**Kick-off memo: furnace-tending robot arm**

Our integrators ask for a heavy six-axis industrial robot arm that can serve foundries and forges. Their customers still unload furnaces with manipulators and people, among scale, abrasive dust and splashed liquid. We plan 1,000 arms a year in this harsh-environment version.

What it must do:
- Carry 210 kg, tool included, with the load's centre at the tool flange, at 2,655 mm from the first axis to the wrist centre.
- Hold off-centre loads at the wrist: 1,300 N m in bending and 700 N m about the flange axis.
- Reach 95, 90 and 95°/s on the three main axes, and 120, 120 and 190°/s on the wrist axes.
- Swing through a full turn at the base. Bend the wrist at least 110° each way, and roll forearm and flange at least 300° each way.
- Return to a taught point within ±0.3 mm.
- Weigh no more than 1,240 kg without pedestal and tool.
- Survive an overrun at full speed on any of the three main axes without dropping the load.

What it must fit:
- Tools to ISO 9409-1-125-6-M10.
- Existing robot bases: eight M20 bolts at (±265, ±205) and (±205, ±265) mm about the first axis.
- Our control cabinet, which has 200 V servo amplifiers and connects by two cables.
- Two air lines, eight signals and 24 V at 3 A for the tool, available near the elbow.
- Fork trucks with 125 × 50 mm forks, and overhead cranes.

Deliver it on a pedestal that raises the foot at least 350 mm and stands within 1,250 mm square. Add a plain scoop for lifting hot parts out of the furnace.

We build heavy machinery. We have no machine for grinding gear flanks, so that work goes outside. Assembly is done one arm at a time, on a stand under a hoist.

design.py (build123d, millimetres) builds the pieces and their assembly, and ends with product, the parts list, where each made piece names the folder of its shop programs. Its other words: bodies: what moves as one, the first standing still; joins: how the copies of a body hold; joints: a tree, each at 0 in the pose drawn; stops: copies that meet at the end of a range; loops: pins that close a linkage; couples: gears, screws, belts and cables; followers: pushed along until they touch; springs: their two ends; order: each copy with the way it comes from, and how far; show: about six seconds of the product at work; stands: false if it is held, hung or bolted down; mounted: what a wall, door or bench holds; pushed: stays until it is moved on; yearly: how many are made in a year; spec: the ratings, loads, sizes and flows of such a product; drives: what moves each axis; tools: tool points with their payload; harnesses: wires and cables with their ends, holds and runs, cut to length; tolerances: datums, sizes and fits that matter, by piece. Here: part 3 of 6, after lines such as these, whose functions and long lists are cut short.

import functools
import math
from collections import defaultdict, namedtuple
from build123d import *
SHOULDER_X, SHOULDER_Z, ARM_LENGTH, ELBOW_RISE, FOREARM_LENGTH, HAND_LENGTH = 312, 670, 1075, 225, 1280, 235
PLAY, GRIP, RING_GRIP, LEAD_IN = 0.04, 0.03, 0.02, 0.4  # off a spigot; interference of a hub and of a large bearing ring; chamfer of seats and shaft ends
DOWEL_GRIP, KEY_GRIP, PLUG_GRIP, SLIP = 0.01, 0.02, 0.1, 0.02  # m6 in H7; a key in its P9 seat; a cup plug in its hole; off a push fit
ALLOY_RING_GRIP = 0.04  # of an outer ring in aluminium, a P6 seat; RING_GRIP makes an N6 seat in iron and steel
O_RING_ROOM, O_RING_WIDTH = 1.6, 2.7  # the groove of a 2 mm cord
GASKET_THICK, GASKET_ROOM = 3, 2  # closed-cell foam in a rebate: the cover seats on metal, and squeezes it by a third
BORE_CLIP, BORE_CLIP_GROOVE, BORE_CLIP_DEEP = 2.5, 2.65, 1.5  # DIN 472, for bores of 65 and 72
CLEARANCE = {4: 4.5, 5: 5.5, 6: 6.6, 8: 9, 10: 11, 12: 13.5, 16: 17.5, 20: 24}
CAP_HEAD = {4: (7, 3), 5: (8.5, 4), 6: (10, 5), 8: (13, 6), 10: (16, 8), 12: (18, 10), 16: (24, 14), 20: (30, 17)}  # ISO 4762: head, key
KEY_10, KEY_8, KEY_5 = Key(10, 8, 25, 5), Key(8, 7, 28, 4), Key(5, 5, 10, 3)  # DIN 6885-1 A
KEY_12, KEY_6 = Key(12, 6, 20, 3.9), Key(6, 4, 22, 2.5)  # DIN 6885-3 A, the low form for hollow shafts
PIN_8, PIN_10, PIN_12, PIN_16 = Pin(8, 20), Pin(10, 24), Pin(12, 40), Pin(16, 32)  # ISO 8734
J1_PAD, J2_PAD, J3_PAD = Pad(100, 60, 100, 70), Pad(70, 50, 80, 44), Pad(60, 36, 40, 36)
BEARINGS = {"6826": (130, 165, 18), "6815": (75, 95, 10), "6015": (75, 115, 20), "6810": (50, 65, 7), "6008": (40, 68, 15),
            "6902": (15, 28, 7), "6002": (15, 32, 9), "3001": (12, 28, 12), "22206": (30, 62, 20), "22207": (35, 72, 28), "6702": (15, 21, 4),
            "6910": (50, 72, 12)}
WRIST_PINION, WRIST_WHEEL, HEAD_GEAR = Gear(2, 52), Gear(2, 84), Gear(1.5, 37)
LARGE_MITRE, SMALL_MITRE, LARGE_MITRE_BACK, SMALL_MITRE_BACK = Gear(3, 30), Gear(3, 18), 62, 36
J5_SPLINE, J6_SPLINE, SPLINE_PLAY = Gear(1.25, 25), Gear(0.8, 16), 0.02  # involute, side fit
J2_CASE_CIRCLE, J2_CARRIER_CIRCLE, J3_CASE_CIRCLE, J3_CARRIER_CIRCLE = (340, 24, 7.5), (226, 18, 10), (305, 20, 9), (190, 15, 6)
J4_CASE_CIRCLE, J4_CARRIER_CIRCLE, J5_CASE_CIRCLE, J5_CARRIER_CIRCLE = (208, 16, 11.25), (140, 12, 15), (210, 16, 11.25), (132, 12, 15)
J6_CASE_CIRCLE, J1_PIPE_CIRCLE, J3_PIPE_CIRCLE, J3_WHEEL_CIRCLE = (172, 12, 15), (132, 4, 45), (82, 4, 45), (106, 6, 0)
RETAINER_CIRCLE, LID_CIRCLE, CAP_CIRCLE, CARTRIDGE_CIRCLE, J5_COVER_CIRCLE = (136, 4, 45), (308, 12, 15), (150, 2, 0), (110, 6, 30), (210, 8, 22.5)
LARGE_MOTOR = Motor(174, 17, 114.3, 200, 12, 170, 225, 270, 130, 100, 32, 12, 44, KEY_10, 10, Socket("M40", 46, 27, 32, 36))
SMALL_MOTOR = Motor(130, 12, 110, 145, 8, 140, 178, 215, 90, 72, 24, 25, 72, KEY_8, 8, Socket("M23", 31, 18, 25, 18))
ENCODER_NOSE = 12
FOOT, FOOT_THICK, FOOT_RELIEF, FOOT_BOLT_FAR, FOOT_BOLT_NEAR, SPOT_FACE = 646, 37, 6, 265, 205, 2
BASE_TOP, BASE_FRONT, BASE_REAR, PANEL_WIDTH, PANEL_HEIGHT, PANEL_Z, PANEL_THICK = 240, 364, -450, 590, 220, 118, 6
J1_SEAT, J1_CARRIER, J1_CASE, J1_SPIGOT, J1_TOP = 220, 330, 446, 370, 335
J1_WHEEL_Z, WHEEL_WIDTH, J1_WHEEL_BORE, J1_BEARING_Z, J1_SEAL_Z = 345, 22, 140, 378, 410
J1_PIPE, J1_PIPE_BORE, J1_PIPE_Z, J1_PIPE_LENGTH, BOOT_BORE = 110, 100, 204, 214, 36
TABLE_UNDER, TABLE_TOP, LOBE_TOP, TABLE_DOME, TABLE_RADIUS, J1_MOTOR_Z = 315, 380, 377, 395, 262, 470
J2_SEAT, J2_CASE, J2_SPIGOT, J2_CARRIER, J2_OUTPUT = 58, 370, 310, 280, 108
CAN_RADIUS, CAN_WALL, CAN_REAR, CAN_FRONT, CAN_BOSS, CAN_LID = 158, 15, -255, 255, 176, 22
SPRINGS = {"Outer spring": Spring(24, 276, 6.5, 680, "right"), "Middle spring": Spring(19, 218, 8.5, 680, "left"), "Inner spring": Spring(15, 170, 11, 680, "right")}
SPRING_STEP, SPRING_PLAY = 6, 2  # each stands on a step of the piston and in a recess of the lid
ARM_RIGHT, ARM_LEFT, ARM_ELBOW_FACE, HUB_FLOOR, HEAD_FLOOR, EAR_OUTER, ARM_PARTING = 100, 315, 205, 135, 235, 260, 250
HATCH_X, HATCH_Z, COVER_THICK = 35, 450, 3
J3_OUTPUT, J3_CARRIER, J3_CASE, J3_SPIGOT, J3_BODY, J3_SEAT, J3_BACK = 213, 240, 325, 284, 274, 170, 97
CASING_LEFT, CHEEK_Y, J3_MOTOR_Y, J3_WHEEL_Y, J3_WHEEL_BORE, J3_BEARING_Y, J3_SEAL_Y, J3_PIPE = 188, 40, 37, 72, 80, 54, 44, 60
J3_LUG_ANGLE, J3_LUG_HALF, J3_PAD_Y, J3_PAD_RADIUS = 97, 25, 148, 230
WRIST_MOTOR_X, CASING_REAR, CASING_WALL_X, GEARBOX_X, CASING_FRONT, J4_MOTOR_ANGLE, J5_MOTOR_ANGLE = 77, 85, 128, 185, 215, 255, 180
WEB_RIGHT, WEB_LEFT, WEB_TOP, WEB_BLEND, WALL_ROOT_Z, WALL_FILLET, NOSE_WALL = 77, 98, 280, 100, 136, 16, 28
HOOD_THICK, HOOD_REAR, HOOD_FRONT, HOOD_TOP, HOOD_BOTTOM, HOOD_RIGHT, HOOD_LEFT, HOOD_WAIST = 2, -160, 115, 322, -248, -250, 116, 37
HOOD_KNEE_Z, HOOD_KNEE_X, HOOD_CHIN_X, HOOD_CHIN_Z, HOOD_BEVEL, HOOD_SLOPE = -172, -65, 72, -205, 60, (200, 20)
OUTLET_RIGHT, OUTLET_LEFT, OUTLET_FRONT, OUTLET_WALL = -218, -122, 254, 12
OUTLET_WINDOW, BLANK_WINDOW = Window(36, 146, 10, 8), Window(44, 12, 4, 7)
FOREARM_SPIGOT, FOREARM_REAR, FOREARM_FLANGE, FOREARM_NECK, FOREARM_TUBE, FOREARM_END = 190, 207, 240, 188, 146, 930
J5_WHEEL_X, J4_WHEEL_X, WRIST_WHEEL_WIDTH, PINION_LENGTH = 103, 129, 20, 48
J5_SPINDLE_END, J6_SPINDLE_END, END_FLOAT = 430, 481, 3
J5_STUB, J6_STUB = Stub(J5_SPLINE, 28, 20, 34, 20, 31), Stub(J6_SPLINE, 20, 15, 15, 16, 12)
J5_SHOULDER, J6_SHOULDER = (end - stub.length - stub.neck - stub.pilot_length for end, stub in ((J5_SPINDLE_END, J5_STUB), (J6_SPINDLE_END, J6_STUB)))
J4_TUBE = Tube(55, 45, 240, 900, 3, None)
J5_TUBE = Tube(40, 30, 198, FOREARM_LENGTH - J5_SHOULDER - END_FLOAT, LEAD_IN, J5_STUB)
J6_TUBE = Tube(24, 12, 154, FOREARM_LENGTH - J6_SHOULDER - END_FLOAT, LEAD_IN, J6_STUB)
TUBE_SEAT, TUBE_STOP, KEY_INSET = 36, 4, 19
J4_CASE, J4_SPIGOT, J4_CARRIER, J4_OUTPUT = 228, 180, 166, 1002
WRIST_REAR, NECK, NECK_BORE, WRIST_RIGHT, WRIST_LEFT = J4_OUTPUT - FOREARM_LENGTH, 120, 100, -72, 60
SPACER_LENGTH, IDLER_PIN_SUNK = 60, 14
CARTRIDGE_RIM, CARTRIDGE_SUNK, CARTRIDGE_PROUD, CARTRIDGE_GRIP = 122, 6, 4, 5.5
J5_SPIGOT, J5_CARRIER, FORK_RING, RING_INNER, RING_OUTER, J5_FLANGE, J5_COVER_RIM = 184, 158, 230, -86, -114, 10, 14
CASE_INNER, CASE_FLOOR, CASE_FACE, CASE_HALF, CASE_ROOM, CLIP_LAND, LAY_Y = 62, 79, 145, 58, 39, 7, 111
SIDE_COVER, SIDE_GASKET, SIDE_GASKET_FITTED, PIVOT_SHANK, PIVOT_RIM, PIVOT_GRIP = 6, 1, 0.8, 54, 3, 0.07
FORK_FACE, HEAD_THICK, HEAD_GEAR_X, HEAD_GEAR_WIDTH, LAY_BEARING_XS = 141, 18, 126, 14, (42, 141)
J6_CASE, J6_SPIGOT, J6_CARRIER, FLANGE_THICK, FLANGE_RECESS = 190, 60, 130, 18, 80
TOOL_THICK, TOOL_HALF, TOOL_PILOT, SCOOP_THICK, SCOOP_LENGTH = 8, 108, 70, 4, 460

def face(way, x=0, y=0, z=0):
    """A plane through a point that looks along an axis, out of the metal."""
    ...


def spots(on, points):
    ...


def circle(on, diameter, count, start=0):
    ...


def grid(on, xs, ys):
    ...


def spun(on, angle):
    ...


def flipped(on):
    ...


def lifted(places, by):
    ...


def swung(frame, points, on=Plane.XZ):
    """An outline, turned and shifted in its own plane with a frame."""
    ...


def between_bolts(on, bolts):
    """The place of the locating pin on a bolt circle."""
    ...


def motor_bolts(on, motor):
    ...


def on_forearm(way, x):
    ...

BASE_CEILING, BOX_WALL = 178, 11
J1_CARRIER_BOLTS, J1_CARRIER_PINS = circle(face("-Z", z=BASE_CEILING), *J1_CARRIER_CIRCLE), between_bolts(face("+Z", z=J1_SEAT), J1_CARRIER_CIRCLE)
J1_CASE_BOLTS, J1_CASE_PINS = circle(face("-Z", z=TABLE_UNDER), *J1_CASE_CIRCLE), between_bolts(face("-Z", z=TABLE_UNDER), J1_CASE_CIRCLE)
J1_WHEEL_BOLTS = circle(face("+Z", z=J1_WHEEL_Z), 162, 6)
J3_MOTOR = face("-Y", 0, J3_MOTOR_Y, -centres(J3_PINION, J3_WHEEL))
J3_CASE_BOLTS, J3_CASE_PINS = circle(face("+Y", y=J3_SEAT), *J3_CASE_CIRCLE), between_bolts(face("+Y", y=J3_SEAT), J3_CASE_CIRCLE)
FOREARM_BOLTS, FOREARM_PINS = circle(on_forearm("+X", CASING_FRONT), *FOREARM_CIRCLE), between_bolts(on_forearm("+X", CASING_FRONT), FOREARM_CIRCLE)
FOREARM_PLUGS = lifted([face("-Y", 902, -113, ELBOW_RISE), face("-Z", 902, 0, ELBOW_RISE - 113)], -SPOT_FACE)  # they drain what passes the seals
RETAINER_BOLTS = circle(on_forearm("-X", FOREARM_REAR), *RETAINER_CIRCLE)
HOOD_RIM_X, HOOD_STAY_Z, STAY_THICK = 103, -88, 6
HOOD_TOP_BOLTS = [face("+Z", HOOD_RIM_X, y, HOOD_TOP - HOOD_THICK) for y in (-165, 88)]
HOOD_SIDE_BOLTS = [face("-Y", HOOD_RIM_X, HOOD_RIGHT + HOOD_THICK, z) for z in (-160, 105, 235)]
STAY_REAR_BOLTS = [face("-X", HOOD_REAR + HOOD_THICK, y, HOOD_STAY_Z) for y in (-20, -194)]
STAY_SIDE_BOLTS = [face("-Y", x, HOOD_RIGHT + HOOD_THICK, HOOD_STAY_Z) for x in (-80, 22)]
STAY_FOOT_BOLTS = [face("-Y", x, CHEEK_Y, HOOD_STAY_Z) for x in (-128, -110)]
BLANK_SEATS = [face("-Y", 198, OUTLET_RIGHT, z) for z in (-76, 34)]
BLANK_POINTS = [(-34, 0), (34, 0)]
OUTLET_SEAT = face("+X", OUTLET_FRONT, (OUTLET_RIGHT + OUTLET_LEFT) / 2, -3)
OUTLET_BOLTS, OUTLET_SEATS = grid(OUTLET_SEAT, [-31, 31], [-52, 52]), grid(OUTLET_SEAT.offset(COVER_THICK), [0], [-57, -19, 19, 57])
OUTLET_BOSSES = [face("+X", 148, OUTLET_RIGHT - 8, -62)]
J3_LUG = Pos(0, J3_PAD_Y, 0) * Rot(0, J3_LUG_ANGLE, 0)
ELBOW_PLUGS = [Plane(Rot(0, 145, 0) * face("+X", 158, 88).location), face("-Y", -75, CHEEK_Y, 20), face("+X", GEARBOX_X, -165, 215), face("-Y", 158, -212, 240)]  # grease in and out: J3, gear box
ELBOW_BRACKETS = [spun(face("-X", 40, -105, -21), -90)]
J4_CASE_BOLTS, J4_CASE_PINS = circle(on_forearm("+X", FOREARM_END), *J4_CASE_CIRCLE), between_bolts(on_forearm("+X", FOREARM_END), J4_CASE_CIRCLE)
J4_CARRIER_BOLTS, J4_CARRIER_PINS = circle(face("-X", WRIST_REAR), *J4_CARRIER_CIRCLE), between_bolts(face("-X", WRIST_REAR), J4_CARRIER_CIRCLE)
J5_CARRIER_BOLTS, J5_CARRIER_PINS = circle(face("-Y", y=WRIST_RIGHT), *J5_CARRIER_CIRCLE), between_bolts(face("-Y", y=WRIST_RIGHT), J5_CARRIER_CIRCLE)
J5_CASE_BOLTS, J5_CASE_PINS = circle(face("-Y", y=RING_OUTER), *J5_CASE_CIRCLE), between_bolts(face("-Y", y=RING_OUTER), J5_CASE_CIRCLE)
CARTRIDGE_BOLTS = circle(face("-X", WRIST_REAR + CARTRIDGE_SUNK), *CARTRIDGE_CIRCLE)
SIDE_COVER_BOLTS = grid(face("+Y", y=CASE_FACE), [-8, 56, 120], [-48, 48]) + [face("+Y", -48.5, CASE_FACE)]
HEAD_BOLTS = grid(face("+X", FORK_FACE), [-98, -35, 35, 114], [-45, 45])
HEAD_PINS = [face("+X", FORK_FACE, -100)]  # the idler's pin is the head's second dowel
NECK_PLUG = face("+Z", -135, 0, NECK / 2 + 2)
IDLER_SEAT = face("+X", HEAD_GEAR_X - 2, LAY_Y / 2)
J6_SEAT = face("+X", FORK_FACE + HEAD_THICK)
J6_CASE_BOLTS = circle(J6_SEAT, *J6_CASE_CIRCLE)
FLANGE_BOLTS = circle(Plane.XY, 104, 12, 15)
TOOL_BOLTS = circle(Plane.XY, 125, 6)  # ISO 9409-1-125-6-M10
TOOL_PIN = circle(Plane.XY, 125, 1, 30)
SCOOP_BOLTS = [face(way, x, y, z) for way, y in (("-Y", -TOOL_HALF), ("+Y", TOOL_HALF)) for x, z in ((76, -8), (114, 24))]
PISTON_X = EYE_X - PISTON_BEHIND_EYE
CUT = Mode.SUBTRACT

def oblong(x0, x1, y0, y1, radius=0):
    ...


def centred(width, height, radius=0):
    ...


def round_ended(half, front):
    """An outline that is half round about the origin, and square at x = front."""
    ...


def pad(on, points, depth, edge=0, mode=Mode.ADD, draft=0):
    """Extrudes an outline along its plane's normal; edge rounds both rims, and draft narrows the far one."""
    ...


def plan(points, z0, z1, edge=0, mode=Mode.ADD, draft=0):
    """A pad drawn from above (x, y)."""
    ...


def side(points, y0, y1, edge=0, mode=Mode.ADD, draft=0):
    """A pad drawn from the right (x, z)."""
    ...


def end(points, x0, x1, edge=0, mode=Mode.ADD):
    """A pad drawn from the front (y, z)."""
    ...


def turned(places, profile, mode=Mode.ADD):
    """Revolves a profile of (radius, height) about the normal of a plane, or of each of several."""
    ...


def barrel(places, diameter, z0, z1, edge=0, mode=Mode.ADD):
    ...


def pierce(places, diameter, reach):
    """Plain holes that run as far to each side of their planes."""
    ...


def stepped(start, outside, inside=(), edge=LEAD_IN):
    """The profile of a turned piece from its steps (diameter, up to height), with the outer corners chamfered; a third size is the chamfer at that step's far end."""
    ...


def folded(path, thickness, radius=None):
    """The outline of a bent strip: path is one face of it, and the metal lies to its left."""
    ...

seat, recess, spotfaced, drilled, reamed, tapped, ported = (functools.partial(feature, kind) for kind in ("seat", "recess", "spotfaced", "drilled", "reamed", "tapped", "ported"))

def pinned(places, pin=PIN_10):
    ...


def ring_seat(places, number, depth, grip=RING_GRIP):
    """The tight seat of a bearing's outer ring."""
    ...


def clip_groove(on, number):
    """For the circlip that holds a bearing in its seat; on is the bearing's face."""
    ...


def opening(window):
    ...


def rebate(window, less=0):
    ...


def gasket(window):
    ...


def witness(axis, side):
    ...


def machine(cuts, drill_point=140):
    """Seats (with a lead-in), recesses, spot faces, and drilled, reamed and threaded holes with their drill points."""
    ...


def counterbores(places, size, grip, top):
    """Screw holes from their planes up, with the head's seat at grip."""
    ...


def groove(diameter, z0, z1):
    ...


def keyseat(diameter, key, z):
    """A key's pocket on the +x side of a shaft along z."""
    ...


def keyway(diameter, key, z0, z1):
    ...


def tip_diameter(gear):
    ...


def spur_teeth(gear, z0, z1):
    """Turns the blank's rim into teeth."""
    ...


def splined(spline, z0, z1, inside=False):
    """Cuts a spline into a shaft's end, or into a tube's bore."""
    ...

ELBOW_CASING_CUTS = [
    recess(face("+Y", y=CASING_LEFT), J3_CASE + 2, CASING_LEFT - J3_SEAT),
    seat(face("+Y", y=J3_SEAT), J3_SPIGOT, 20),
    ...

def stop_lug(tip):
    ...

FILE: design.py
@functools.cache
def elbow_casing_casting():
    right, left, top = HOOD_RIGHT + HOOD_THICK, HOOD_LEFT - HOOD_THICK - 2, HOOD_TOP - HOOD_THICK
    axis = face("+Y")
    with BuildPart() as part:
        # barrel of the J3 reducer, with the bosses of its bolts
        turned(axis, [(0, CHEEK_Y), (146, CHEEK_Y), (147, 64, 20), (154, 84, 20), (155, 138, 6), (171, 146, 8), (172, CASING_LEFT, 3), (0, CASING_LEFT)])
        barrel(J3_CASE_BOLTS, 34, -58, -10, edge=8)
        tip, root = J3_PAD_RADIUS + J3_PAD.length / 2 + 2, J3_PAD_Y - J3_PAD.width / 2 - 5  # lug of J3's stop pads on its buttress: 0.87 kJ, 140 kN, 110 MPa
        side(swung(J3_LUG, [(-70, 124), (-J3_LUG_HALF - 14, tip + 4, 14), (J3_LUG_HALF + 14, tip + 4, 14), (70, 124)]), 60, root, edge=5)
        add(stop_lug(tip))
        barrel(ELBOW_PLUGS[0], 24, -12, 0)
        side(oblong(-186, -120, -40, 2, 12), 62, 128, edge=8)  # lifting lug
        for on in OUTLET_BOSSES:
            barrel(on, 20, -28, 0, edge=3)
        # pad of the J3 motor, and the cheek that closes the hood
        side(oblong(-93, 93, -218, -40, 20), CHEEK_Y + 2, 77, edge=8)
        barrel(J3_MOTOR, 108, -81, -13, edge=12)
        side([(HOOD_REAR + 2, 15, 10), (HOOD_REAR + 2, HOOD_KNEE_Z + 1, 15), (HOOD_KNEE_X + 1, HOOD_BOTTOM + 2, 15), (HOOD_CHIN_X, HOOD_BOTTOM + 2, 15),
              (HOOD_FRONT, HOOD_CHIN_Z), (HOOD_FRONT, 15)], CHEEK_Y, CHEEK_Y + 18)
        # wall of the wrist motors, gear box and nose
        end([(right, HOOD_CHIN_Z + 2, 15), (100, HOOD_CHIN_Z + 2, 15), (left, -60, 60), (left, top, 10), (right + HOOD_BEVEL + 2, top, 10), (right, top - HOOD_BEVEL - 2, 10)], CASING_REAR, CASING_WALL_X)
        end([(-201, 160, 20), (-100, 160, 12), (-100, 28, 20), (30, 28, 20), (30, 160, 12), (65, 160, 20), (65, 290, 20), (-201, 290, 20)], WRIST_MOTOR_X, CASING_REAR)  # the three motors' pad
        end([(-212, 130, 30), (-125, 10, 40), (108, 10, 30), (108, top - 4, 50), (-170, top - 4, 30), (-212, 268, 30)], CASING_REAR + 15, GEARBOX_X, edge=12)
        barrel(on_forearm("+X", 0), 244, HOOD_FRONT + 4, CASING_FRONT, edge=4)
        side([(100, -170, 10), (165, -60, 40), (180, 60, 10), (100, 60, 10)], 44, 66, edge=6)
        end(oblong(-119, -91, -24, 24, 4), ELBOW_BRACKETS[0].origin.X, CASING_REAR + 5)  # boss of the cable bracket
        # fillet and web that take the forearm's moment from the motors' wall into the barrel
        sunk, fillet_top = CASING_REAR + 8, WALL_ROOT_Z + WALL_FILLET + 4
        side([(40, WALL_ROOT_Z), (CASING_REAR, WALL_ROOT_Z, WALL_FILLET), (CASING_REAR, fillet_top), (sunk, fillet_top), (sunk, 110)], CHEEK_Y, left)
        side([(-50, 130), (-50, 144), (8, 150, WEB_BLEND), (sunk, WEB_TOP), (sunk, 115)], WEB_RIGHT, WEB_LEFT, edge=4)
        # outlet box for the tool's signals and air
        side([(105, -199, 8), (OUTLET_FRONT, -110, 20), (OUTLET_FRONT, 95, 20), (170, 190, 20), (105, 190, 8)], OUTLET_RIGHT, OUTLET_LEFT, edge=5)
        # cored rooms
        turned(axis, [(0, 30), (33, 30), (33, J3_BEARING_Y + 10), (62, J3_BEARING_Y + 10), (67, J3_WHEEL_Y - 3), (124, J3_WHEEL_Y - 3, 8), (126, 82, 10), (J3_BODY / 2 + 2, J3_BACK), (J3_BODY / 2 + 2, 190), (0, 190)], CUT)
        turned(on_forearm("+X", 0), [(0, CASING_REAR + 14), (89, CASING_REAR + 14), (89, CASING_FRONT), (0, CASING_FRONT)], CUT)
        end([(-200, 110, 15), (-118, 110, 10), (-108, 24, 12), (35, 24, 12), (35, 108, 15), (94, 108, 12), (94, 296, 30), (-158, 296, 20), (-200, 250, 20)], CASING_REAR + 14, GEARBOX_X - 14, edge=5, mode=CUT)
        end([(-226, -184, 15), (26, -184, 15), (26, -36, 15), (-120, -36, 15), (-120, -110, 15), (-226, -110, 15)], CASING_REAR - 10, CASING_WALL_X - 14, edge=5, mode=CUT)
        inside = OUTLET_FRONT - OUTLET_WALL
        side([(70, -166, 10), (128, -166, 10), (inside, -103, 12), (inside, 95, 12), (70, 95, 10)], OUTLET_RIGHT + OUTLET_WALL, OUTLET_LEFT - OUTLET_WALL, edge=6, mode=CUT)
        end([(-12, 14, 5), (100, 14, 5), (100, 190, 5), (40, 130, 20), (-12, 130, 8)], GEARBOX_X - NOSE_WALL, GEARBOX_X - 4, edge=4)  # the front wall is thicker under the nose
        side(swung(J3_LUG, [(-32, 176, 10), (-15, tip - 20, 10), (15, tip - 20, 10), (32, 176, 10)]), 50, root - 6, edge=8, mode=CUT)  # in the buttress
        side(oblong(0, LARGE_MOTOR.square / 2 + 4, -220, -30, 8), HOOD_RIGHT, CHEEK_Y, mode=CUT)  # clears the J3 motor
        pad(J3_MOTOR, centred(LARGE_MOTOR.square, LARGE_MOTOR.square, 20), J3_MOTOR_Y - CHEEK_Y)  # its pad
        barrel(J3_MOTOR, 78, -67, 0, mode=CUT)
        pad(OUTLET_SEAT, opening(OUTLET_WINDOW), -OUTLET_WALL - 2, mode=CUT)
        for on in BLANK_SEATS:
            pad(on, opening(BLANK_WINDOW), -14, mode=CUT)
            pad(on, rebate(BLANK_WINDOW), -GASKET_ROOM, mode=CUT)
    return part.part


def make_elbow_casing():
    with BuildPart() as part:
        add(elbow_casing_casting())
        machine(ELBOW_CASING_CUTS)
        pad(OUTLET_SEAT, rebate(OUTLET_WINDOW), -GASKET_ROOM, mode=CUT)
    return part.part


# The hood is three bent sheets, welded at their edges and dressed.
def make_hood_back():
    path = [(HOOD_FRONT, HOOD_TOP), (HOOD_REAR, HOOD_TOP), (HOOD_REAR, HOOD_KNEE_Z), (HOOD_KNEE_X, HOOD_BOTTOM), (HOOD_CHIN_X, HOOD_BOTTOM)]
    bend, edge = HOOD_TOP - 2 * HOOD_THICK, HOOD_RIGHT + HOOD_BEVEL
    with BuildPart() as part:
        side(folded(path, HOOD_THICK), HOOD_RIGHT, HOOD_LEFT)
        end([(HOOD_RIGHT, HOOD_TOP - HOOD_BEVEL), (edge - 2 * HOOD_THICK, bend), (edge, bend), (edge, HOOD_TOP), (HOOD_RIGHT, HOOD_TOP)], HOOD_REAR, HOOD_FRONT, mode=CUT)
        end([(HOOD_LEFT, HOOD_SLOPE[0]), (HOOD_WAIST, HOOD_SLOPE[1]), (HOOD_WAIST, HOOD_BOTTOM), (HOOD_LEFT, HOOD_BOTTOM)], HOOD_REAR, HOOD_FRONT, mode=CUT)
        pierce(HOOD_TOP_BOLTS + STAY_REAR_BOLTS, 7.5, 4)
    return part.part


def make_hood_right_side():
    rear, low, reach = HOOD_REAR + HOOD_THICK, HOOD_BOTTOM + HOOD_THICK, HOOD_BEVEL - 1.5
    knee = folded([(HOOD_REAR, 0), (HOOD_REAR, HOOD_KNEE_Z), (HOOD_KNEE_X, HOOD_BOTTOM), (HOOD_CHIN_X, HOOD_BOTTOM)], HOOD_THICK)[5:7]
    with BuildPart() as part:
        end(folded([(HOOD_RIGHT + reach, HOOD_TOP - HOOD_BEVEL + reach), (HOOD_RIGHT, HOOD_TOP - HOOD_BEVEL), (HOOD_RIGHT, 0)], HOOD_THICK), rear, HOOD_FRONT)
        side([(rear, 0), (HOOD_FRONT, 0), (HOOD_FRONT, HOOD_CHIN_Z), (HOOD_CHIN_X, low), *knee], HOOD_RIGHT, HOOD_RIGHT + HOOD_THICK)
        pierce(HOOD_SIDE_BOLTS + STAY_SIDE_BOLTS, 7.5, 4)
    return part.part


def make_hood_left_side():
    high, low = Vector(0, HOOD_LEFT, HOOD_SLOPE[0]), Vector(0, HOOD_WAIST, HOOD_SLOPE[1])
    slope = Plane(high, (1, 0, 0), Vector(1, 0, 0).cross(low - high))
    with BuildPart() as part:
        end(folded([(low.Y, low.Z), (high.Y, high.Z), (HOOD_LEFT, HOOD_TOP - HOOD_THICK)], HOOD_THICK), HOOD_REAR + HOOD_THICK, CASING_REAR - 2)
        side(oblong(0, HOOD_FRONT, high.Z + 12, HOOD_TOP - HOOD_THICK), HOOD_LEFT - HOOD_THICK, HOOD_LEFT)
        corner = (HOOD_REAR + HOOD_THICK, HOOD_TOP - HOOD_THICK)
        side([corner, (corner[0] + 3, corner[1]), (corner[0], corner[1] - 3)], HOOD_LEFT - 5, HOOD_LEFT, mode=CUT)
        pad(slope.offset(-5), [(90, 32), (-55, 32, 90), (-135, 130, 90), (-152, 210), (90, 210)], 10, mode=CUT)  # round the barrel
    return part.part


HOOD_STAY_CUTS = [tapped(STAY_REAR_BOLTS + STAY_SIDE_BOLTS, 6, STAY_THICK + 2)]


def make_hood_stay():
    rear, right = HOOD_REAR + HOOD_THICK, HOOD_RIGHT + HOOD_THICK
    with BuildPart() as part:
        plan(folded([(-99, CHEEK_Y), (rear, CHEEK_Y), (rear, right), (40, right)], STAY_THICK, 8), HOOD_STAY_Z - 15, HOOD_STAY_Z + 15)
        pierce(STAY_FOOT_BOLTS, 7, 8)
        machine(HOOD_STAY_CUTS)
    return part.part


def make_outlet_plate():
    with BuildPart() as part:
        pad(OUTLET_SEAT, centred(78, 172, 8), COVER_THICK)
        pierce(OUTLET_BOLTS, CLEARANCE[4], COVER_THICK)
        pierce(OUTLET_SEATS, 16.5, COVER_THICK)
    return part.part


def make_outlet_gasket():
    return gasket(OUTLET_WINDOW)


def make_blanking_gasket():
    return gasket(BLANK_WINDOW)


def make_blanking_plate():
    with BuildPart() as part:
        plan(centred(84, 32, 8), 0, COVER_THICK)
        pierce(spots(Plane.XY, BLANK_POINTS), CLEARANCE[4], COVER_THICK)
    return part.part


# ================================================================ forearm and the wrist's drive shafts
FOREARM_CUTS = [
    ring_seat(on_forearm("-X", FOREARM_REAR), "6015", BEARINGS["6015"][2], ALLOY_RING_GRIP),
    seat(on_forearm("-X", FOREARM_REAR + BEARINGS["6015"][2]), 100, 12),
    tapped(RETAINER_BOLTS, 6, 12),
    pinned([flipped(on) for on in FOREARM_PINS]),
    drilled([flipped(hole) for hole in FOREARM_BOLTS], CLEARANCE[12], FOREARM_FLANGE - CASING_FRONT + 1),
    seat(on_forearm("+X", FOREARM_END), J4_SPIGOT, 22),
    tapped(J4_CASE_BOLTS, 8, 22),
    pinned(J4_CASE_PINS, PIN_8),
    recess(lifted(FOREARM_PLUGS, SPOT_FACE), 20, SPOT_FACE),  # DIN 3852 seats for the plugs' collars
    ported(FOREARM_PLUGS, 10, 30),
]
FOREARM_SKIN = [(0, FOREARM_REAR), ((FOREARM_SPIGOT - PLAY) / 2, FOREARM_REAR), ((FOREARM_SPIGOT - PLAY) / 2, CASING_FRONT), (120, CASING_FRONT), (120, FOREARM_FLANGE),
                (FOREARM_NECK / 2, FOREARM_FLANGE), (FOREARM_NECK / 2, FOREARM_FLANGE + 8), (92, 280, 10), (80, 292, 10), (FOREARM_TUBE / 2, 345, 200), (FOREARM_TUBE / 2, 855, 50), (113, 895, 12), (113, FOREARM_END), (0, FOREARM_END)]
DRESS_BOSSES, DRESS_BOSS = [face("+Z", x, 0, ELBOW_RISE + FOREARM_TUBE / 2) for x in (440, 620, 800)], [(0, -10), (24, -10), (17, 7, 3), (0, 7)]
FOREARM_ROOM = [(0, FOREARM_REAR), (45, FOREARM_REAR), (45, 244), (78, 247, 8), (77, 272, 10), (66, 284, 10), (60, 340, 100), (60, 862, 40), (85, 898), (85, FOREARM_END), (0, FOREARM_END)]


@functools.cache
def forearm_casting():
    with BuildPart() as part:
        turned(spun(on_forearm("+X", 0), -90), FOREARM_SKIN)
        turned(DRESS_BOSSES, DRESS_BOSS)
        turned(spun(on_forearm("+X", 0), -90), FOREARM_ROOM, CUT)
    return part.part

def make_forearm():
    with BuildPart() as part:
        add(forearm_casting())
        machine(FOREARM_CUTS)
    return part.part


def make_bearing_retainer():
    with BuildPart() as part:
        turned(Plane.XY, oblong(53, 79, 0, COVER_THICK))
        pierce(circle(Plane.XY, *RETAINER_CIRCLE), CLEARANCE[6], COVER_THICK)
    return part.part


WRIST_PINION_PROFILE = stepped(0, [(tip_diameter(WRIST_PINION), WRIST_WHEEL_WIDTH + 2), (42, PINION_LENGTH)], [(SMALL_MOTOR.shaft, PINION_LENGTH)])


def make_wrist_pinion():
    with BuildPart() as part:
        turned(Plane.XY, WRIST_PINION_PROFILE)
        keyway(SMALL_MOTOR.shaft, KEY_8, 0, PINION_LENGTH)
        spur_teeth(WRIST_PINION, 0, WRIST_WHEEL_WIDTH + 2)
    return part.part


# Each hub has a seat for the lip seal on the shaft inside it, and a shoulder that its tube is pressed against.
COUPLING_X = WRIST_MOTOR_X + SMALL_MOTOR.collar
J4_HUB, J5_HUB, COUPLING_LENGTH = (tube.start + TUBE_SEAT - x for tube, x in ((J4_TUBE, J4_WHEEL_X), (J5_TUBE, J5_WHEEL_X), (J6_TUBE, COUPLING_X)))


def tube_seat(clear, shoulder, bore, length):
    return [(clear, length - TUBE_SEAT - TUBE_STOP), (shoulder, length - TUBE_SEAT), (bore, length)]


J5_BEARING_SUNK, J5_BEARING_SEAT = 7, BEARINGS["6810"][1] - RING_GRIP  # in the J4 wheel, behind a circlip
J4_WHEEL_GROOVE = (BEARINGS["6810"][1] + 2 * BORE_CLIP_DEEP, J5_BEARING_SUNK - BORE_CLIP_GROOVE, J5_BEARING_SUNK)
J4_WHEEL_PROFILE = stepped(0, [(tip_diameter(WRIST_WHEEL), WRIST_WHEEL_WIDTH), (84, FOREARM_REAR - J4_WHEEL_X), (75 - SLIP, J4_HUB, 1.5)],
                           [(J5_BEARING_SEAT, J5_BEARING_SUNK + 7), (62, J5_BEARING_SUNK + 15), *tube_seat(54, 46, J4_TUBE.outer - GRIP, J4_HUB)])
J5_WHEEL_PROFILE = stepped(0, [(tip_diameter(WRIST_WHEEL), WRIST_WHEEL_WIDTH), (54, J4_WHEEL_X + J5_BEARING_SUNK - J5_WHEEL_X), (50 - SLIP, J5_HUB, 1.5)],
                           [(50, 7), *tube_seat(40, 33, J5_TUBE.outer - GRIP, J5_HUB)])


def make_j4_wheel():
    with BuildPart() as part:
        turned(Plane.XY, J4_WHEEL_PROFILE)
        barrel(Plane.XY, *J4_WHEEL_GROOVE, mode=CUT)
        keyway(J4_TUBE.outer, KEY_6, 0, J4_HUB)
        spur_teeth(WRIST_WHEEL, 0, WRIST_WHEEL_WIDTH)
    return part.part


def make_j5_wheel():
    with BuildPart() as part:
        turned(Plane.XY, J5_WHEEL_PROFILE)
        keyway(J5_TUBE.outer, KEY_6, 0, J5_HUB)
        spur_teeth(WRIST_WHEEL, 0, WRIST_WHEEL_WIDTH)
    return part.part


COUPLING, COUPLING_BORE = 38, J6_TUBE.outer - 0.05  # shrunk on, so that the motor's bearings take no press force
COUPLING_PROFILE = stepped(0, [(COUPLING, COUPLING_LENGTH, 1.5)], tube_seat(COUPLING_BORE, 19, COUPLING_BORE, COUPLING_LENGTH))


def make_j6_coupling():
    with BuildPart() as part:
        turned(Plane.XY, COUPLING_PROFILE)
        keyway(J6_TUBE.outer, KEY_8, 0, COUPLING_LENGTH)
    return part.part


def socket_teeth(tube):
    """Where the spline in a tube's mouth ends and starts."""
    start = tube.end - tube.start - tube.stub.pilot_length - tube.stub.neck + END_FLOAT
    return start - tube.stub.length - END_FLOAT, start


def tube_profile(tube):
    length = tube.end - tube.start
    bore = [(tube.bore, socket_teeth(tube)[1], tube.stub.spline.module), (tube.stub.pilot + PLAY, length, 1)] if tube.stub else [(tube.bore, length)]
    return stepped(0, [(tube.outer, length, tube.nose)], bore)


def make_j4_drive_shaft():
    with BuildPart() as part:
        turned(Plane.XY, tube_profile(J4_TUBE))
        for z in (KEY_INSET, J4_TUBE.end - J4_TUBE.start - KEY_INSET):
            keyseat(J4_TUBE.outer, KEY_6, z)
    return part.part


def socket_shaft(tube, key):
    """A drive tube, keyed at the rear, with a splined socket for the wrist's spindle at the front."""
    with BuildPart() as part:
        turned(Plane.XY, tube_profile(tube))
        keyseat(tube.outer, key, KEY_INSET)
        splined(tube.stub.spline, *socket_teeth(tube), inside=True)
    return part.part


def make_j5_drive_shaft():
    return socket_shaft(J5_TUBE, KEY_6)


def make_j6_drive_shaft():
    return socket_shaft(J6_TUBE, KEY_8)


# ================================================================ wrist; spindles and cartridge have z from the wrist centre back
LARGE_KEY_Z, SMALL_KEY_Z, SMALL_MITRE_NOSE = 50.5, 29, 22
CARTRIDGE_FLOOR = LARGE_MITRE_BACK + 2 * BEARINGS["6008"][2] + SPACER_LENGTH
CIRCLIP_GROOVE = (37.5, CARTRIDGE_FLOOR, CARTRIDGE_FLOOR + 1.85)  # DIN 471, 40 mm


def spindle_profile(start, steps, bore, stub, end):
    """A spindle that ends in a pilot, a waisted neck and the spline's blank with its lead-in."""
    module, teeth = stub.spline
    tip, neck, pilot_end = tip_diameter(stub.spline) / 2, module * (teeth / 2 - 1.3), end - stub.length - stub.neck
    profile = stepped(start, [*steps, (stub.pilot, end, 0)], bore)
    corner = profile.index((stub.pilot / 2, end))
    profile[corner:corner + 1] = [(stub.pilot / 2, pilot_end), (neck, pilot_end + stub.pilot / 2 - neck), (neck, end - stub.length - 2.5 * (tip - neck)),
                                  (tip, end - stub.length), (tip, end - module), (tip - module, end)]
    return profile


def stub_teeth(stub, end):
    return end - stub.length - 5.75 * stub.spline.module, end


def pilot_groove(stub, shoulder):
    return stub.pilot + PLAY - 2 * O_RING_ROOM, shoulder + 8, shoulder + 8 + O_RING_WIDTH


J5_SPINDLE_PROFILE = spindle_profile(SMALL_MITRE_BACK, [(40, J5_SHOULDER, 2)],
                                     [(28, SMALL_MITRE_BACK + 7), (25, SMALL_MITRE_BACK + 12), (19, J5_SPINDLE_END - 4), (21, J5_SPINDLE_END)], J5_STUB, J5_SPINDLE_END)
J6_SPINDLE_PROFILE = spindle_profile(SMALL_MITRE_NOSE, [(15, SMALL_MITRE_BACK + 7), (17, J5_SPINDLE_END - 4)], [], J6_STUB, J6_SPINDLE_END)
J5_PILOT_GROOVE, J6_PILOT_GROOVE = pilot_groove(J5_STUB, J5_SHOULDER), pilot_groove(J6_STUB, J6_SHOULDER)


def make_j5_spindle():
    with BuildPart() as part:
        turned(Plane.XY, J5_SPINDLE_PROFILE)
        groove(*CIRCLIP_GROOVE)
        keyseat(40, KEY_12, LARGE_KEY_Z)
        groove(*J5_PILOT_GROOVE)
        splined(J5_SPLINE, *stub_teeth(J5_STUB, J5_SPINDLE_END))
    return part.part


def make_j6_spindle():
    with BuildPart() as part:
        turned(Plane.XY, J6_SPINDLE_PROFILE)
        keyseat(15, KEY_5, SMALL_KEY_Z)
        groove(*J6_PILOT_GROOVE)
        splined(J6_SPLINE, *stub_teeth(J6_STUB, J6_SPINDLE_END))
    return part.part


# The cartridge's rim is screwed to the wrist body. It centres the J4 reducer's carrier, and stays 1 mm off the floor of its recess.
CARTRIDGE_END = CARTRIDGE_PROUD - WRIST_REAR
CARTRIDGE_PROFILE = stepped(LARGE_MITRE_BACK, [(88, -WRIST_REAR - 70), (NECK_BORE - PLAY, -WRIST_REAR - CARTRIDGE_SUNK), (CARTRIDGE_RIM - PLAY, CARTRIDGE_END)],
                            [(68, CARTRIDGE_FLOOR), (58, CARTRIDGE_END - 8), (62, CARTRIDGE_END)])
CARTRIDGE_HOLES, CARTRIDGE_SINK = circle(face("+Z", z=CARTRIDGE_END), *CARTRIDGE_CIRCLE), CARTRIDGE_SUNK + CARTRIDGE_PROUD - CARTRIDGE_GRIP
CARTRIDGE_CUTS = [spotfaced(CARTRIDGE_HOLES, 8, CARTRIDGE_SINK), drilled(lifted(CARTRIDGE_HOLES, -CARTRIDGE_SINK), CLEARANCE[4], CARTRIDGE_GRIP + 1)]
CARTRIDGE_GROOVE = (NECK_BORE - 2 * O_RING_ROOM, 255, 255 + O_RING_WIDTH)
J5_SEAL_Z, J6_SEAL_Z = CARTRIDGE_END - 8, SMALL_MITRE_BACK + 8  # the lip seals on the two spindles


def make_bevel_cartridge():
    with BuildPart() as part:
        turned(Plane.XY, CARTRIDGE_PROFILE)
        groove(*CARTRIDGE_GROOVE)
        machine(CARTRIDGE_CUTS)
    return part.part


SPACER_PROFILE = stepped(0, [(47, SPACER_LENGTH)], [(40.2, SPACER_LENGTH)])


def make_bearing_spacer():
    with BuildPart() as part:
        turned(Plane.XY, SPACER_PROFILE)
    return part.part


# The pivot is a hollow journal, shrunk into the wrist body: the fork's left side runs on it, and the cross shaft inside it.
CROSS_BEARING_YS = (SMALL_MITRE_BACK, LAY_Y - SMALL_MITRE_BACK - 9)
J5_PIVOT_PROFILE = stepped(SMALL_MITRE_BACK, [(60, SMALL_MITRE_BACK + PIVOT_RIM), (PIVOT_SHANK + PIVOT_GRIP, WRIST_LEFT), (50 - SLIP, CASE_FLOOR)],
                           [(32, CROSS_BEARING_YS[0] + 9), (27, CROSS_BEARING_YS[1]), (32, CROSS_BEARING_YS[1] + 9), (46, CASE_FLOOR)])


def make_j5_pivot():
    with BuildPart() as part:
        turned(Plane.XY, J5_PIVOT_PROFILE)
    return part.part


CROSS_SHAFT_PROFILE = stepped(SMALL_MITRE_NOSE, [(15, CROSS_BEARING_YS[0] + 9), (19, CROSS_BEARING_YS[1]), (15, LAY_Y - SMALL_MITRE_NOSE)])
CROSS_KEYS = (SMALL_KEY_Z, LAY_Y - SMALL_KEY_Z)
LAY_NOSE = 15 - GRIP - SLIP  # pushed by hand into its mitre gear, which is held through the open gear case
LAY_SHAFT_PROFILE = stepped(SMALL_MITRE_NOSE, [(LAY_NOSE, SMALL_MITRE_BACK + 2), (15, LAY_BEARING_XS[0] + 9), (19, HEAD_GEAR_X), (15, LAY_BEARING_XS[1] + 9)])
LAY_KEYS = (SMALL_KEY_Z, HEAD_GEAR_X + HEAD_GEAR_WIDTH / 2)


def make_cross_shaft():
    with BuildPart() as part:
        turned(Plane.XY, CROSS_SHAFT_PROFILE)
        for z in CROSS_KEYS:
            keyseat(15, KEY_5, z)
    return part.part


def make_lay_shaft():
    with BuildPart() as part:
        turned(Plane.XY, LAY_SHAFT_PROFILE)
        for z in LAY_KEYS:
            keyseat(15, KEY_5, z)
    return part.part


HEAD_GEAR_PROFILE = stepped(0, [(tip_diameter(HEAD_GEAR), HEAD_GEAR_WIDTH)], [(15 - GRIP, HEAD_GEAR_WIDTH)])
IDLER_PROFILE = stepped(0, [(tip_diameter(HEAD_GEAR), HEAD_GEAR_WIDTH)], [(25, 2), (28, HEAD_GEAR_WIDTH)])


def make_j6_gear():
    with BuildPart() as part:
        turned(Plane.XY, HEAD_GEAR_PROFILE)
        keyway(15, KEY_5, 0, HEAD_GEAR_WIDTH)
        spur_teeth(HEAD_GEAR, 0, HEAD_GEAR_WIDTH)
    return part.part


def make_j6_idler():
    with BuildPart() as part:
        turned(Plane.XY, IDLER_PROFILE)
        spur_teeth(HEAD_GEAR, 0, HEAD_GEAR_WIDTH)
    return part.part


WRIST_BODY_CUTS = [
    recess(face("-X", WRIST_REAR), CARTRIDGE_RIM + 1, CARTRIDGE_SUNK),
    seat(face("-X", WRIST_REAR + CARTRIDGE_SUNK), NECK_BORE, 66),
    tapped(CARTRIDGE_BOLTS, 4, 12),
    tapped(J4_CARRIER_BOLTS, 10, 27),
    seat(face("-Y", y=WRIST_RIGHT), NECK_BORE + 6, 8),
    tapped(J5_CARRIER_BOLTS, 10, 30),
    pinned(J4_CARRIER_PINS + J5_CARRIER_PINS),
    recess(face("-Y", y=SMALL_MITRE_BACK), 61, PIVOT_RIM),
    seat(face("-Y", y=SMALL_MITRE_BACK + PIVOT_RIM), PIVOT_SHANK, WRIST_LEFT - SMALL_MITRE_BACK - PIVOT_RIM + 1),
    ported(NECK_PLUG, 10, 15),
    witness("J4", 1),
    witness("J5", 0),
]


@functools.cache
def wrist_body_casting():
    with BuildPart() as part:
        turned(spun(face("+X"), -90), [(0, WRIST_REAR), (96, WRIST_REAR), (96, WRIST_REAR + 28, 6), (77, WRIST_REAR + 38, 12), (NECK / 2, WRIST_REAR + 78, 60), (NECK / 2 - 1, 0), (0, 0)])
        turned(face("+Y"), [(0, WRIST_RIGHT), (96, WRIST_RIGHT), (96, -46, 8), (78, -35, 10), (66, -33, 8), (63, WRIST_LEFT, 10), (0, WRIST_LEFT)])
        barrel(NECK_PLUG, 26, -8, 0)
        turned(spun(face("+X"), -90), [(0, WRIST_REAR), (47, WRIST_REAR), (47, WRIST_REAR + 68), (50.5, WRIST_REAR + 71), (50.5, -40, 4), (32, -21), (0, -21)], CUT)
        turned(face("+Y"), [(0, WRIST_RIGHT), (50, WRIST_RIGHT), (50, -24), (36, -18), (36, SMALL_MITRE_BACK, 3), (0, SMALL_MITRE_BACK)], CUT)
    return part.part


def make_wrist_body():
    with BuildPart() as part:
        add(wrist_body_casting())
        machine(WRIST_BODY_CUTS)
    return part.part


WRIST_FORK_CUTS = [
    seat(face("-Y", y=RING_OUTER), J5_SPIGOT, RING_INNER - RING_OUTER + 1),
    tapped(J5_CASE_BOLTS, 8, 22),
    ring_seat(face("+Y", y=CASE_FLOOR + CLIP_LAND), "6910", BEARINGS["6910"][2] + CLIP_LAND, ALLOY_RING_GRIP),
    clip_groove(face("+Y", y=CASE_FLOOR), "6910"),
    seat(face("+Y", y=CASE_FLOOR - BEARINGS["6910"][2]), 58, 6),
    tapped(SIDE_COVER_BOLTS, 6, 13),
    recess(grid(face("+X", FORK_FACE), [0, LAY_Y / 2, LAY_Y], [0]), 61, FORK_FACE - IDLER_SEAT.origin.X),
    seat(face("+X", IDLER_SEAT.origin.X, LAY_Y), 32, IDLER_SEAT.origin.X - LAY_BEARING_XS[0]),
    recess(face("+X", LAY_BEARING_XS[0], LAY_Y), 27, 6),
    reamed(IDLER_SEAT, PIN_12.diameter, IDLER_PIN_SUNK),
    tapped(HEAD_BOLTS, 10, 21),
    pinned(HEAD_PINS + J5_CASE_PINS, PIN_8),
    witness("J5", 1),
]


@functools.cache
def wrist_fork_casting():
    with BuildPart() as part:
        turned(face("+Y"), [(0, RING_OUTER), (FORK_RING / 2, RING_OUTER), (FORK_RING / 2, RING_INNER, 4), (0, RING_INNER)])
        side([(50, -102), (FORK_FACE, -66), (FORK_FACE, 66), (50, 102)], RING_OUTER, RING_INNER)
        side([(108, -44, 8), (121, -CASE_HALF - 4, 8), (FORK_FACE, -CASE_HALF - 4), (FORK_FACE, CASE_HALF + 4), (121, CASE_HALF + 4, 8), (108, 44, 8)], RING_INNER, CASE_INNER + 10)
        side([(-CASE_HALF, -CASE_HALF, CASE_HALF - 1), (FORK_FACE, -CASE_HALF), (FORK_FACE, CASE_HALF), (-CASE_HALF, CASE_HALF, CASE_HALF - 1)], CASE_INNER, CASE_FACE)
        barrel(IDLER_SEAT, 28, -24, 0, edge=3)  # boss behind the idler's pin
        side(round_ended(CASE_ROOM, 38), CASE_FLOOR + CLIP_LAND, CASE_FACE, mode=CUT)
        end(oblong(0, LAY_Y, -15, 15), IDLER_SEAT.origin.X + 3, FORK_FACE, mode=CUT)
        side(oblong(56, 108, -37, 37, 8), CASE_FLOOR - 4, CASE_FACE, mode=CUT)
    return part.part


def make_wrist_fork():
    with BuildPart() as part:
        add(wrist_fork_casting())
        machine(WRIST_FORK_CUTS)
    return part.part


SIDE_COVER_SEAT, SIDE_COVER_OUTLINE, SIDE_GASKET_WINDOW = face("+Y", y=CASE_FACE), round_ended(CASE_HALF, FORK_FACE - 2), round_ended(CASE_ROOM, 108)
SIDE_COVER_PLUG = face("+Y", -12, CASE_FACE + SIDE_GASKET_FITTED + SIDE_COVER)
SIDE_COVER_CUTS = [ported(SIDE_COVER_PLUG, 10, SIDE_COVER + 3)]


def make_gear_case_gasket():
    with BuildPart() as part:
        pad(SIDE_COVER_SEAT, SIDE_COVER_OUTLINE, SIDE_GASKET)
        pad(SIDE_COVER_SEAT, SIDE_GASKET_WINDOW, SIDE_GASKET, mode=CUT)
        pierce(SIDE_COVER_BOLTS, 7, 10)
    return part.part


def make_gear_case_cover():
    with BuildPart() as part:
        pad(SIDE_COVER_SEAT.offset(SIDE_GASKET_FITTED), SIDE_COVER_OUTLINE, SIDE_COVER)
        pierce(SIDE_COVER_BOLTS, 7, 10)
        machine(SIDE_COVER_CUTS)
    return part.part


# The reducer's screws bear on its own steel flange; the cover has pockets over their heads, and screws of its own.
J5_COVER_HIGH, J5_COVER_GRIP = 28, 7.5
J5_COVER_CUTS = [recess(circle(face("-Z"), *J5_CASE_CIRCLE), 14.5, 9), recess(circle(face("+Z", z=J5_COVER_RIM), *J5_COVER_CIRCLE), 11, J5_COVER_RIM - J5_COVER_GRIP),
                 drilled(circle(face("+Z", z=J5_COVER_GRIP), *J5_COVER_CIRCLE), CLEARANCE[6], J5_COVER_GRIP + 1), ported(face("+Z", z=J5_COVER_HIGH), 10, 14)]


@functools.cache
def j5_cover_casting():
    with BuildPart() as part:
        turned(Plane.XY, [(0, J5_COVER_HIGH - 10), (76, J5_COVER_HIGH - 10, 5), (86, 0), (FORK_RING / 2, 0), (FORK_RING / 2 - 1, J5_COVER_RIM, 3),
                          (93, J5_COVER_RIM, 3), (85, J5_COVER_HIGH, 8), (0, J5_COVER_HIGH)])
    return part.part


def make_j5_cover():
    with BuildPart() as part:
        add(j5_cover_casting())
        machine(J5_COVER_CUTS)
    return part.part


WRIST_HEAD_OUTLINE = [(RING_OUTER, -62, 12), (0, -102, 96), (CASE_FACE, -CASE_HALF, 12), (CASE_FACE, CASE_HALF, 12), (0, 102, 96), (RING_OUTER, 62, 12)]
WRIST_HEAD_CUTS = [
    seat(J6_SEAT, J6_SPIGOT, HEAD_THICK + 0.5),
    seat(face("-X", FORK_FACE, LAY_Y), 32, 9.2),
    recess(face("-X", FORK_FACE + 9.2, LAY_Y), 27, 1.5),
    recess(lifted(HEAD_BOLTS, HEAD_THICK), 17, 11),
    drilled(lifted(HEAD_BOLTS, HEAD_THICK - 11), CLEARANCE[10], 8),
    reamed(lifted(HEAD_PINS, HEAD_THICK), PIN_8.diameter, HEAD_THICK + 1),
    reamed(face("-X", FORK_FACE, LAY_Y / 2), PIN_12.diameter, 10),
    tapped(J6_CASE_BOLTS, 8, HEAD_THICK + 3),
]


def make_wrist_head():
    with BuildPart() as part:
        end(WRIST_HEAD_OUTLINE, FORK_FACE, FORK_FACE + HEAD_THICK)
        machine(WRIST_HEAD_CUTS)
    return part.part


# ISO 9409-1-125-6-M10: 160 h8 outside, 80 H7 recess, 10 H7 pin hole. z = 0 is the tool's face.
TOOL_FLANGE_PROFILE = stepped(-FLANGE_THICK, [(160, 0)], [(FLANGE_RECESS, 0)], edge=1)
TOOL_FLANGE_CUTS = [recess(FLANGE_BOLTS, 17, 11), drilled(lifted(FLANGE_BOLTS, -11), CLEARANCE[10], 8), tapped(TOOL_BOLTS, 10, FLANGE_THICK + 3), reamed(TOOL_PIN, 10, FLANGE_THICK + 1),
                    witness("J6", 1)]


def make_tool_flange():
    with BuildPart() as part:
        turned(Plane.XY, TOOL_FLANGE_PROFILE)
        machine(TOOL_FLANGE_CUTS)
    return part.part


# ================================================================ furnace tool
CENTRING_RING_PROFILE = stepped(-9.8, [(FLANGE_RECESS - PLAY, -0.2), (TOOL_PILOT - 0.2, TOOL_THICK - 1)], [(58, TOOL_THICK - 1)])


def make_centring_ring():
    with BuildPart() as part:
        turned(Plane.XY, CENTRING_RING_PROFILE)
    return part.part


def make_tool_holder():
    with BuildPart() as part:
        plan(folded([(130, TOOL_HALF), (0, TOOL_HALF), (0, -TOOL_HALF), (130, -TOOL_HALF)], TOOL_THICK, 12), -70, 70)
        for holes, diameter in ((TOOL_BOLTS, CLEARANCE[10]), (TOOL_PIN, PIN_10.diameter + 0.2), ([Plane.XY], TOOL_PILOT)):
            pierce([Plane(face("+X").location * hole.location) for hole in holes], diameter, TOOL_THICK)
        pierce(SCOOP_BOLTS, CLEARANCE[10], TOOL_THICK)
    return part.part


def make_furnace_scoop():
    half, rear, floor, rim, bend = TOOL_HALF - TOOL_THICK, 60, -36, 40, 5
    back, inside, corner = rear - bend - SCOOP_THICK - 1, half - SCOOP_THICK, floor + bend + SCOOP_THICK + 1
    with BuildPart() as part:
        end(folded([(-half, rim), (-half, floor), (half, floor), (half, rim)], SCOOP_THICK, bend), rear, SCOOP_LENGTH)
        side(folded([(back, rim), (back, floor), (rear + 10, floor)], SCOOP_THICK, bend), bend + 1 - inside, inside - bend - 1)  # back wall
        end(oblong(0.5 - inside, inside - 0.5, corner, rim), back, back + SCOOP_THICK)
        for y in (-half, inside):  # the sides close its corners
            side(oblong(back, rear, corner, rim), y, y + SCOOP_THICK)
        side([(140, rim), (SCOOP_LENGTH, rim), (SCOOP_LENGTH, -4)], -TOOL_HALF, TOOL_HALF, mode=CUT)
        pierce(SCOOP_BOLTS, CLEARANCE[10], 2 * TOOL_THICK)
    return part.part


SPRING_FITTED = CAN_FRONT - SPRING_STEP - PISTON_X


def spring_tube(spring):
    with BuildPart() as part:
        turned(Plane.XY, oblong(spring.outer / 2 - spring.wire, spring.outer / 2, 0, SPRING_FITTED))
    return part.part


def make_outer_spring():
    return spring_tube(SPRINGS["Outer spring"])


def make_middle_spring():
    return spring_tube(SPRINGS["Middle spring"])


def make_inner_spring():
    return spring_tube(SPRINGS["Inner spring"])


# ================================================================ bought: servo motors; z = 0 is the flange's face, the shaft points to -z
def octagon(square, corner):
    a, b = square / 2, square / 2 - corner
    return [(a, -b), (a, b), (b, a), (-b, a), (-a, b), (-a, -b), (-b, -a), (b, -a)]


def motor_section(motor):
    return octagon(motor.square, round(motor.square - (motor.circle / 2 - CAP_HEAD[motor.bolt][0] / 2 - 3) * math.sqrt(2)))


def motor_key_z(motor):
    return -motor.collar - 4 - motor.key.length / 2


def motor_o_ring(motor):
    return round(motor.pilot + 3), 2


def o_ring_groove(z, way, bore, cord):
    """A face groove that squeezes the cord by a fifth; way is the side that the metal lies on."""
    turned(Plane.XY, oblong(bore / 2 - 0.15 * cord, bore / 2 + 1.15 * cord, *sorted((z, z + way * 0.8 * cord))), CUT)


def make_motor_stator(motor):
    with BuildPart() as part:
        plan(centred(motor.square, motor.square, 12), 0, motor.flange)
        plan(motor_section(motor), motor.flange, motor.stator)
        turned(Plane.XY, stepped(-5, [(motor.pilot - PLAY, 1)]))
        turned(Plane.XY, stepped(-5, [(motor.shaft + 8.06, 28), (motor.rotor + 2, motor.stator - 18), (25.06, motor.stator)], edge=0), CUT)
        pierce(motor_bolts(Plane.XY, motor), CLEARANCE[motor.bolt], motor.flange)
        o_ring_groove(0, 1, *motor_o_ring(motor))
    return part.part


def make_motor_rotor(motor):
    with BuildPart() as part:
        turned(Plane.XY, stepped(-motor.reach, [(motor.shaft - 0.03, -motor.collar), (motor.shaft + 8, 28.2), (motor.rotor, motor.stator - 18.2), (25, motor.brake - 8), (10, motor.brake + 20)]))
        keyseat(motor.shaft, motor.key, motor_key_z(motor))
        machine([tapped(face("-Z", z=-motor.reach), motor.draw_bolt, 24)])
    return part.part


def make_motor_brake(motor):
    with BuildPart() as part:
        plan(motor_section(motor), motor.stator, motor.brake)
        chamfer(part.edges().group_by(Axis.Z)[-1], 5)
        barrel(Plane.XY, 25.4, motor.stator, motor.brake, mode=CUT)
    return part.part


def encoder_mouth(motor):
    return face("+X", motor.cap / 2 + ENCODER_NOSE, 0, motor.brake + 17)


def make_motor_encoder(motor):
    with BuildPart() as part:
        turned(Plane.XY, [(0, motor.brake + 24), (6, motor.brake + 24), (6, motor.brake), (motor.cap / 2, motor.brake), (motor.cap / 2 - 2, motor.length - 7, 4),
                          (motor.cap / 3, motor.length - 7), (motor.cap / 3 - 2, motor.length, 3), (0, motor.length)])
        barrel(encoder_mouth(motor), 20, -ENCODER_NOSE - 6, 0)
    return part.part


def socket_mouth(socket):
    return face("+X", socket.nose, 0, socket.high)


def make_motor_socket(socket):
    with BuildPart() as part:
        barrel(Plane.XY, socket.diameter + 3, 0, socket.high + socket.diameter / 2 + 1.5, edge=1.5)
        barrel(socket_mouth(socket), socket.diameter, -socket.nose, 0)
    return part.part


# ================================================================ bought: cycloidal reducers with their main bearings; discs and cranks are not drawn
RUN = 0.1
REDUCER_O_RINGS = {"J1": (378, 3), "J2": (314, 3), "J3": (285, 2), "J4": (186, 2), "J5": (189, 2), "J6": (148, 2)}
CARRIER_O_RINGS = {"J4": (155, 2), "J5": (148, 2)}  # where screws pass through a carrier


def pin_holes(way, z, bolts, pin=PIN_10):
    """A reducer's pin hole, in a face that looks along its axis."""
    return pinned([face(way, *on.origin) for on in between_bolts(face("+Z", z=z), bolts)], pin)


def race(diameter, z0, z1, to, play=0):
    """Steps of a carrier, or of the case's bore round it: the main bearings lie on the wide one."""
    return [(diameter + play, z0 - play / 2), (diameter + 10 + play, z1 + play / 2), (diameter + play, to)]


# J1: z as in the base's frame
J1_CASE_GRIP = 54
J1_CARRIER_CUTS = [tapped(lifted(J1_CARRIER_BOLTS, BASE_CEILING - J1_SEAT), 16, 30), pinned([flipped(on) for on in J1_CARRIER_PINS])]
J1_INPUT_CUTS = [tapped(J1_WHEEL_BOLTS, 8, 17)]


def make_j1_reducer_case():
    with BuildPart() as part:
        turned(Plane.XY, stepped(BASE_TOP + 4, [(J1_CASE, TABLE_UNDER), (J1_SPIGOT - PLAY, J1_TOP)], race(J1_CARRIER, 254, 325, J1_TOP, RUN)))
        o_ring_groove(TABLE_UNDER, -1, *REDUCER_O_RINGS["J1"])
        counterbores(J1_CASE_BOLTS, 16, J1_CASE_GRIP, TABLE_UNDER - BASE_TOP)
        machine([pinned([flipped(on) for on in J1_CASE_PINS]), witness("J1", 1)])
    return part.part


def make_j1_reducer_carrier():
    with BuildPart() as part:
        turned(Plane.XY, stepped(J1_SEAT, race(J1_CARRIER - PLAY, 254, 325, J1_TOP), [(J1_PIPE + 0.4, 300), (184 + RUN, J1_TOP)]))
        machine(J1_CARRIER_CUTS)
    return part.part


def make_j1_reducer_input():
    with BuildPart() as part:
        turned(Plane.XY, stepped(300 + RUN, [(184, J1_WHEEL_Z), (J1_WHEEL_BORE - PLAY, J1_BEARING_Z), (130, J1_BEARING_Z + 17)], [(J1_PIPE + 4, J1_BEARING_Z + 17)]))
        machine(J1_INPUT_CUTS)
    return part.part


# J2 and J3: z is the links' y
J2_CASE_GRIP, J3_CASE_GRIP, J3_INPUT_BACK = 26, 20, 110
J2_CARRIER_CUTS = [tapped(circle(face("+Z", z=J2_OUTPUT), *J2_CARRIER_CIRCLE), 16, 30), pin_holes("+Z", J2_OUTPUT, J2_CARRIER_CIRCLE)]
J3_CARRIER_CUTS = [tapped(circle(face("+Z", z=J3_OUTPUT), *J3_CARRIER_CIRCLE), 16, 30), tapped(circle(face("+Z", z=J3_OUTPUT), *J3_PIPE_CIRCLE), 6, 14),
                   pin_holes("+Z", J3_OUTPUT, J3_CARRIER_CIRCLE)]
J3_INPUT_CUTS = [tapped(circle(face("-Z", z=J3_WHEEL_Y + WHEEL_WIDTH), *J3_WHEEL_CIRCLE), 6, 12)]


def make_j2_reducer_case():
    with BuildPart() as part:
        turned(Plane.XY, stepped(-36, [(298, J2_SEAT - 20), (J2_SPIGOT - PLAY, J2_SEAT), (J2_CASE, ARM_RIGHT - 2)], race(J2_CARRIER, -26, 88, ARM_RIGHT - 2, RUN)))
        o_ring_groove(J2_SEAT, 1, *REDUCER_O_RINGS["J2"])
        counterbores(circle(face("+Z", z=J2_SEAT), *J2_CASE_CIRCLE), 12, J2_CASE_GRIP, 45)
        machine([pin_holes("-Z", J2_SEAT, J2_CASE_CIRCLE)])
    return part.part


def make_j2_reducer_carrier():
    with BuildPart() as part:
        turned(Plane.XY, stepped(-34, race(J2_CARRIER - PLAY, -26, 88, J2_OUTPUT), [(56, 0), (40 + RUN, J2_OUTPUT)]))
        barrel(Plane.XY, 44, J2_OUTPUT - 8, J2_OUTPUT)
        machine(J2_CARRIER_CUTS)
    return part.part
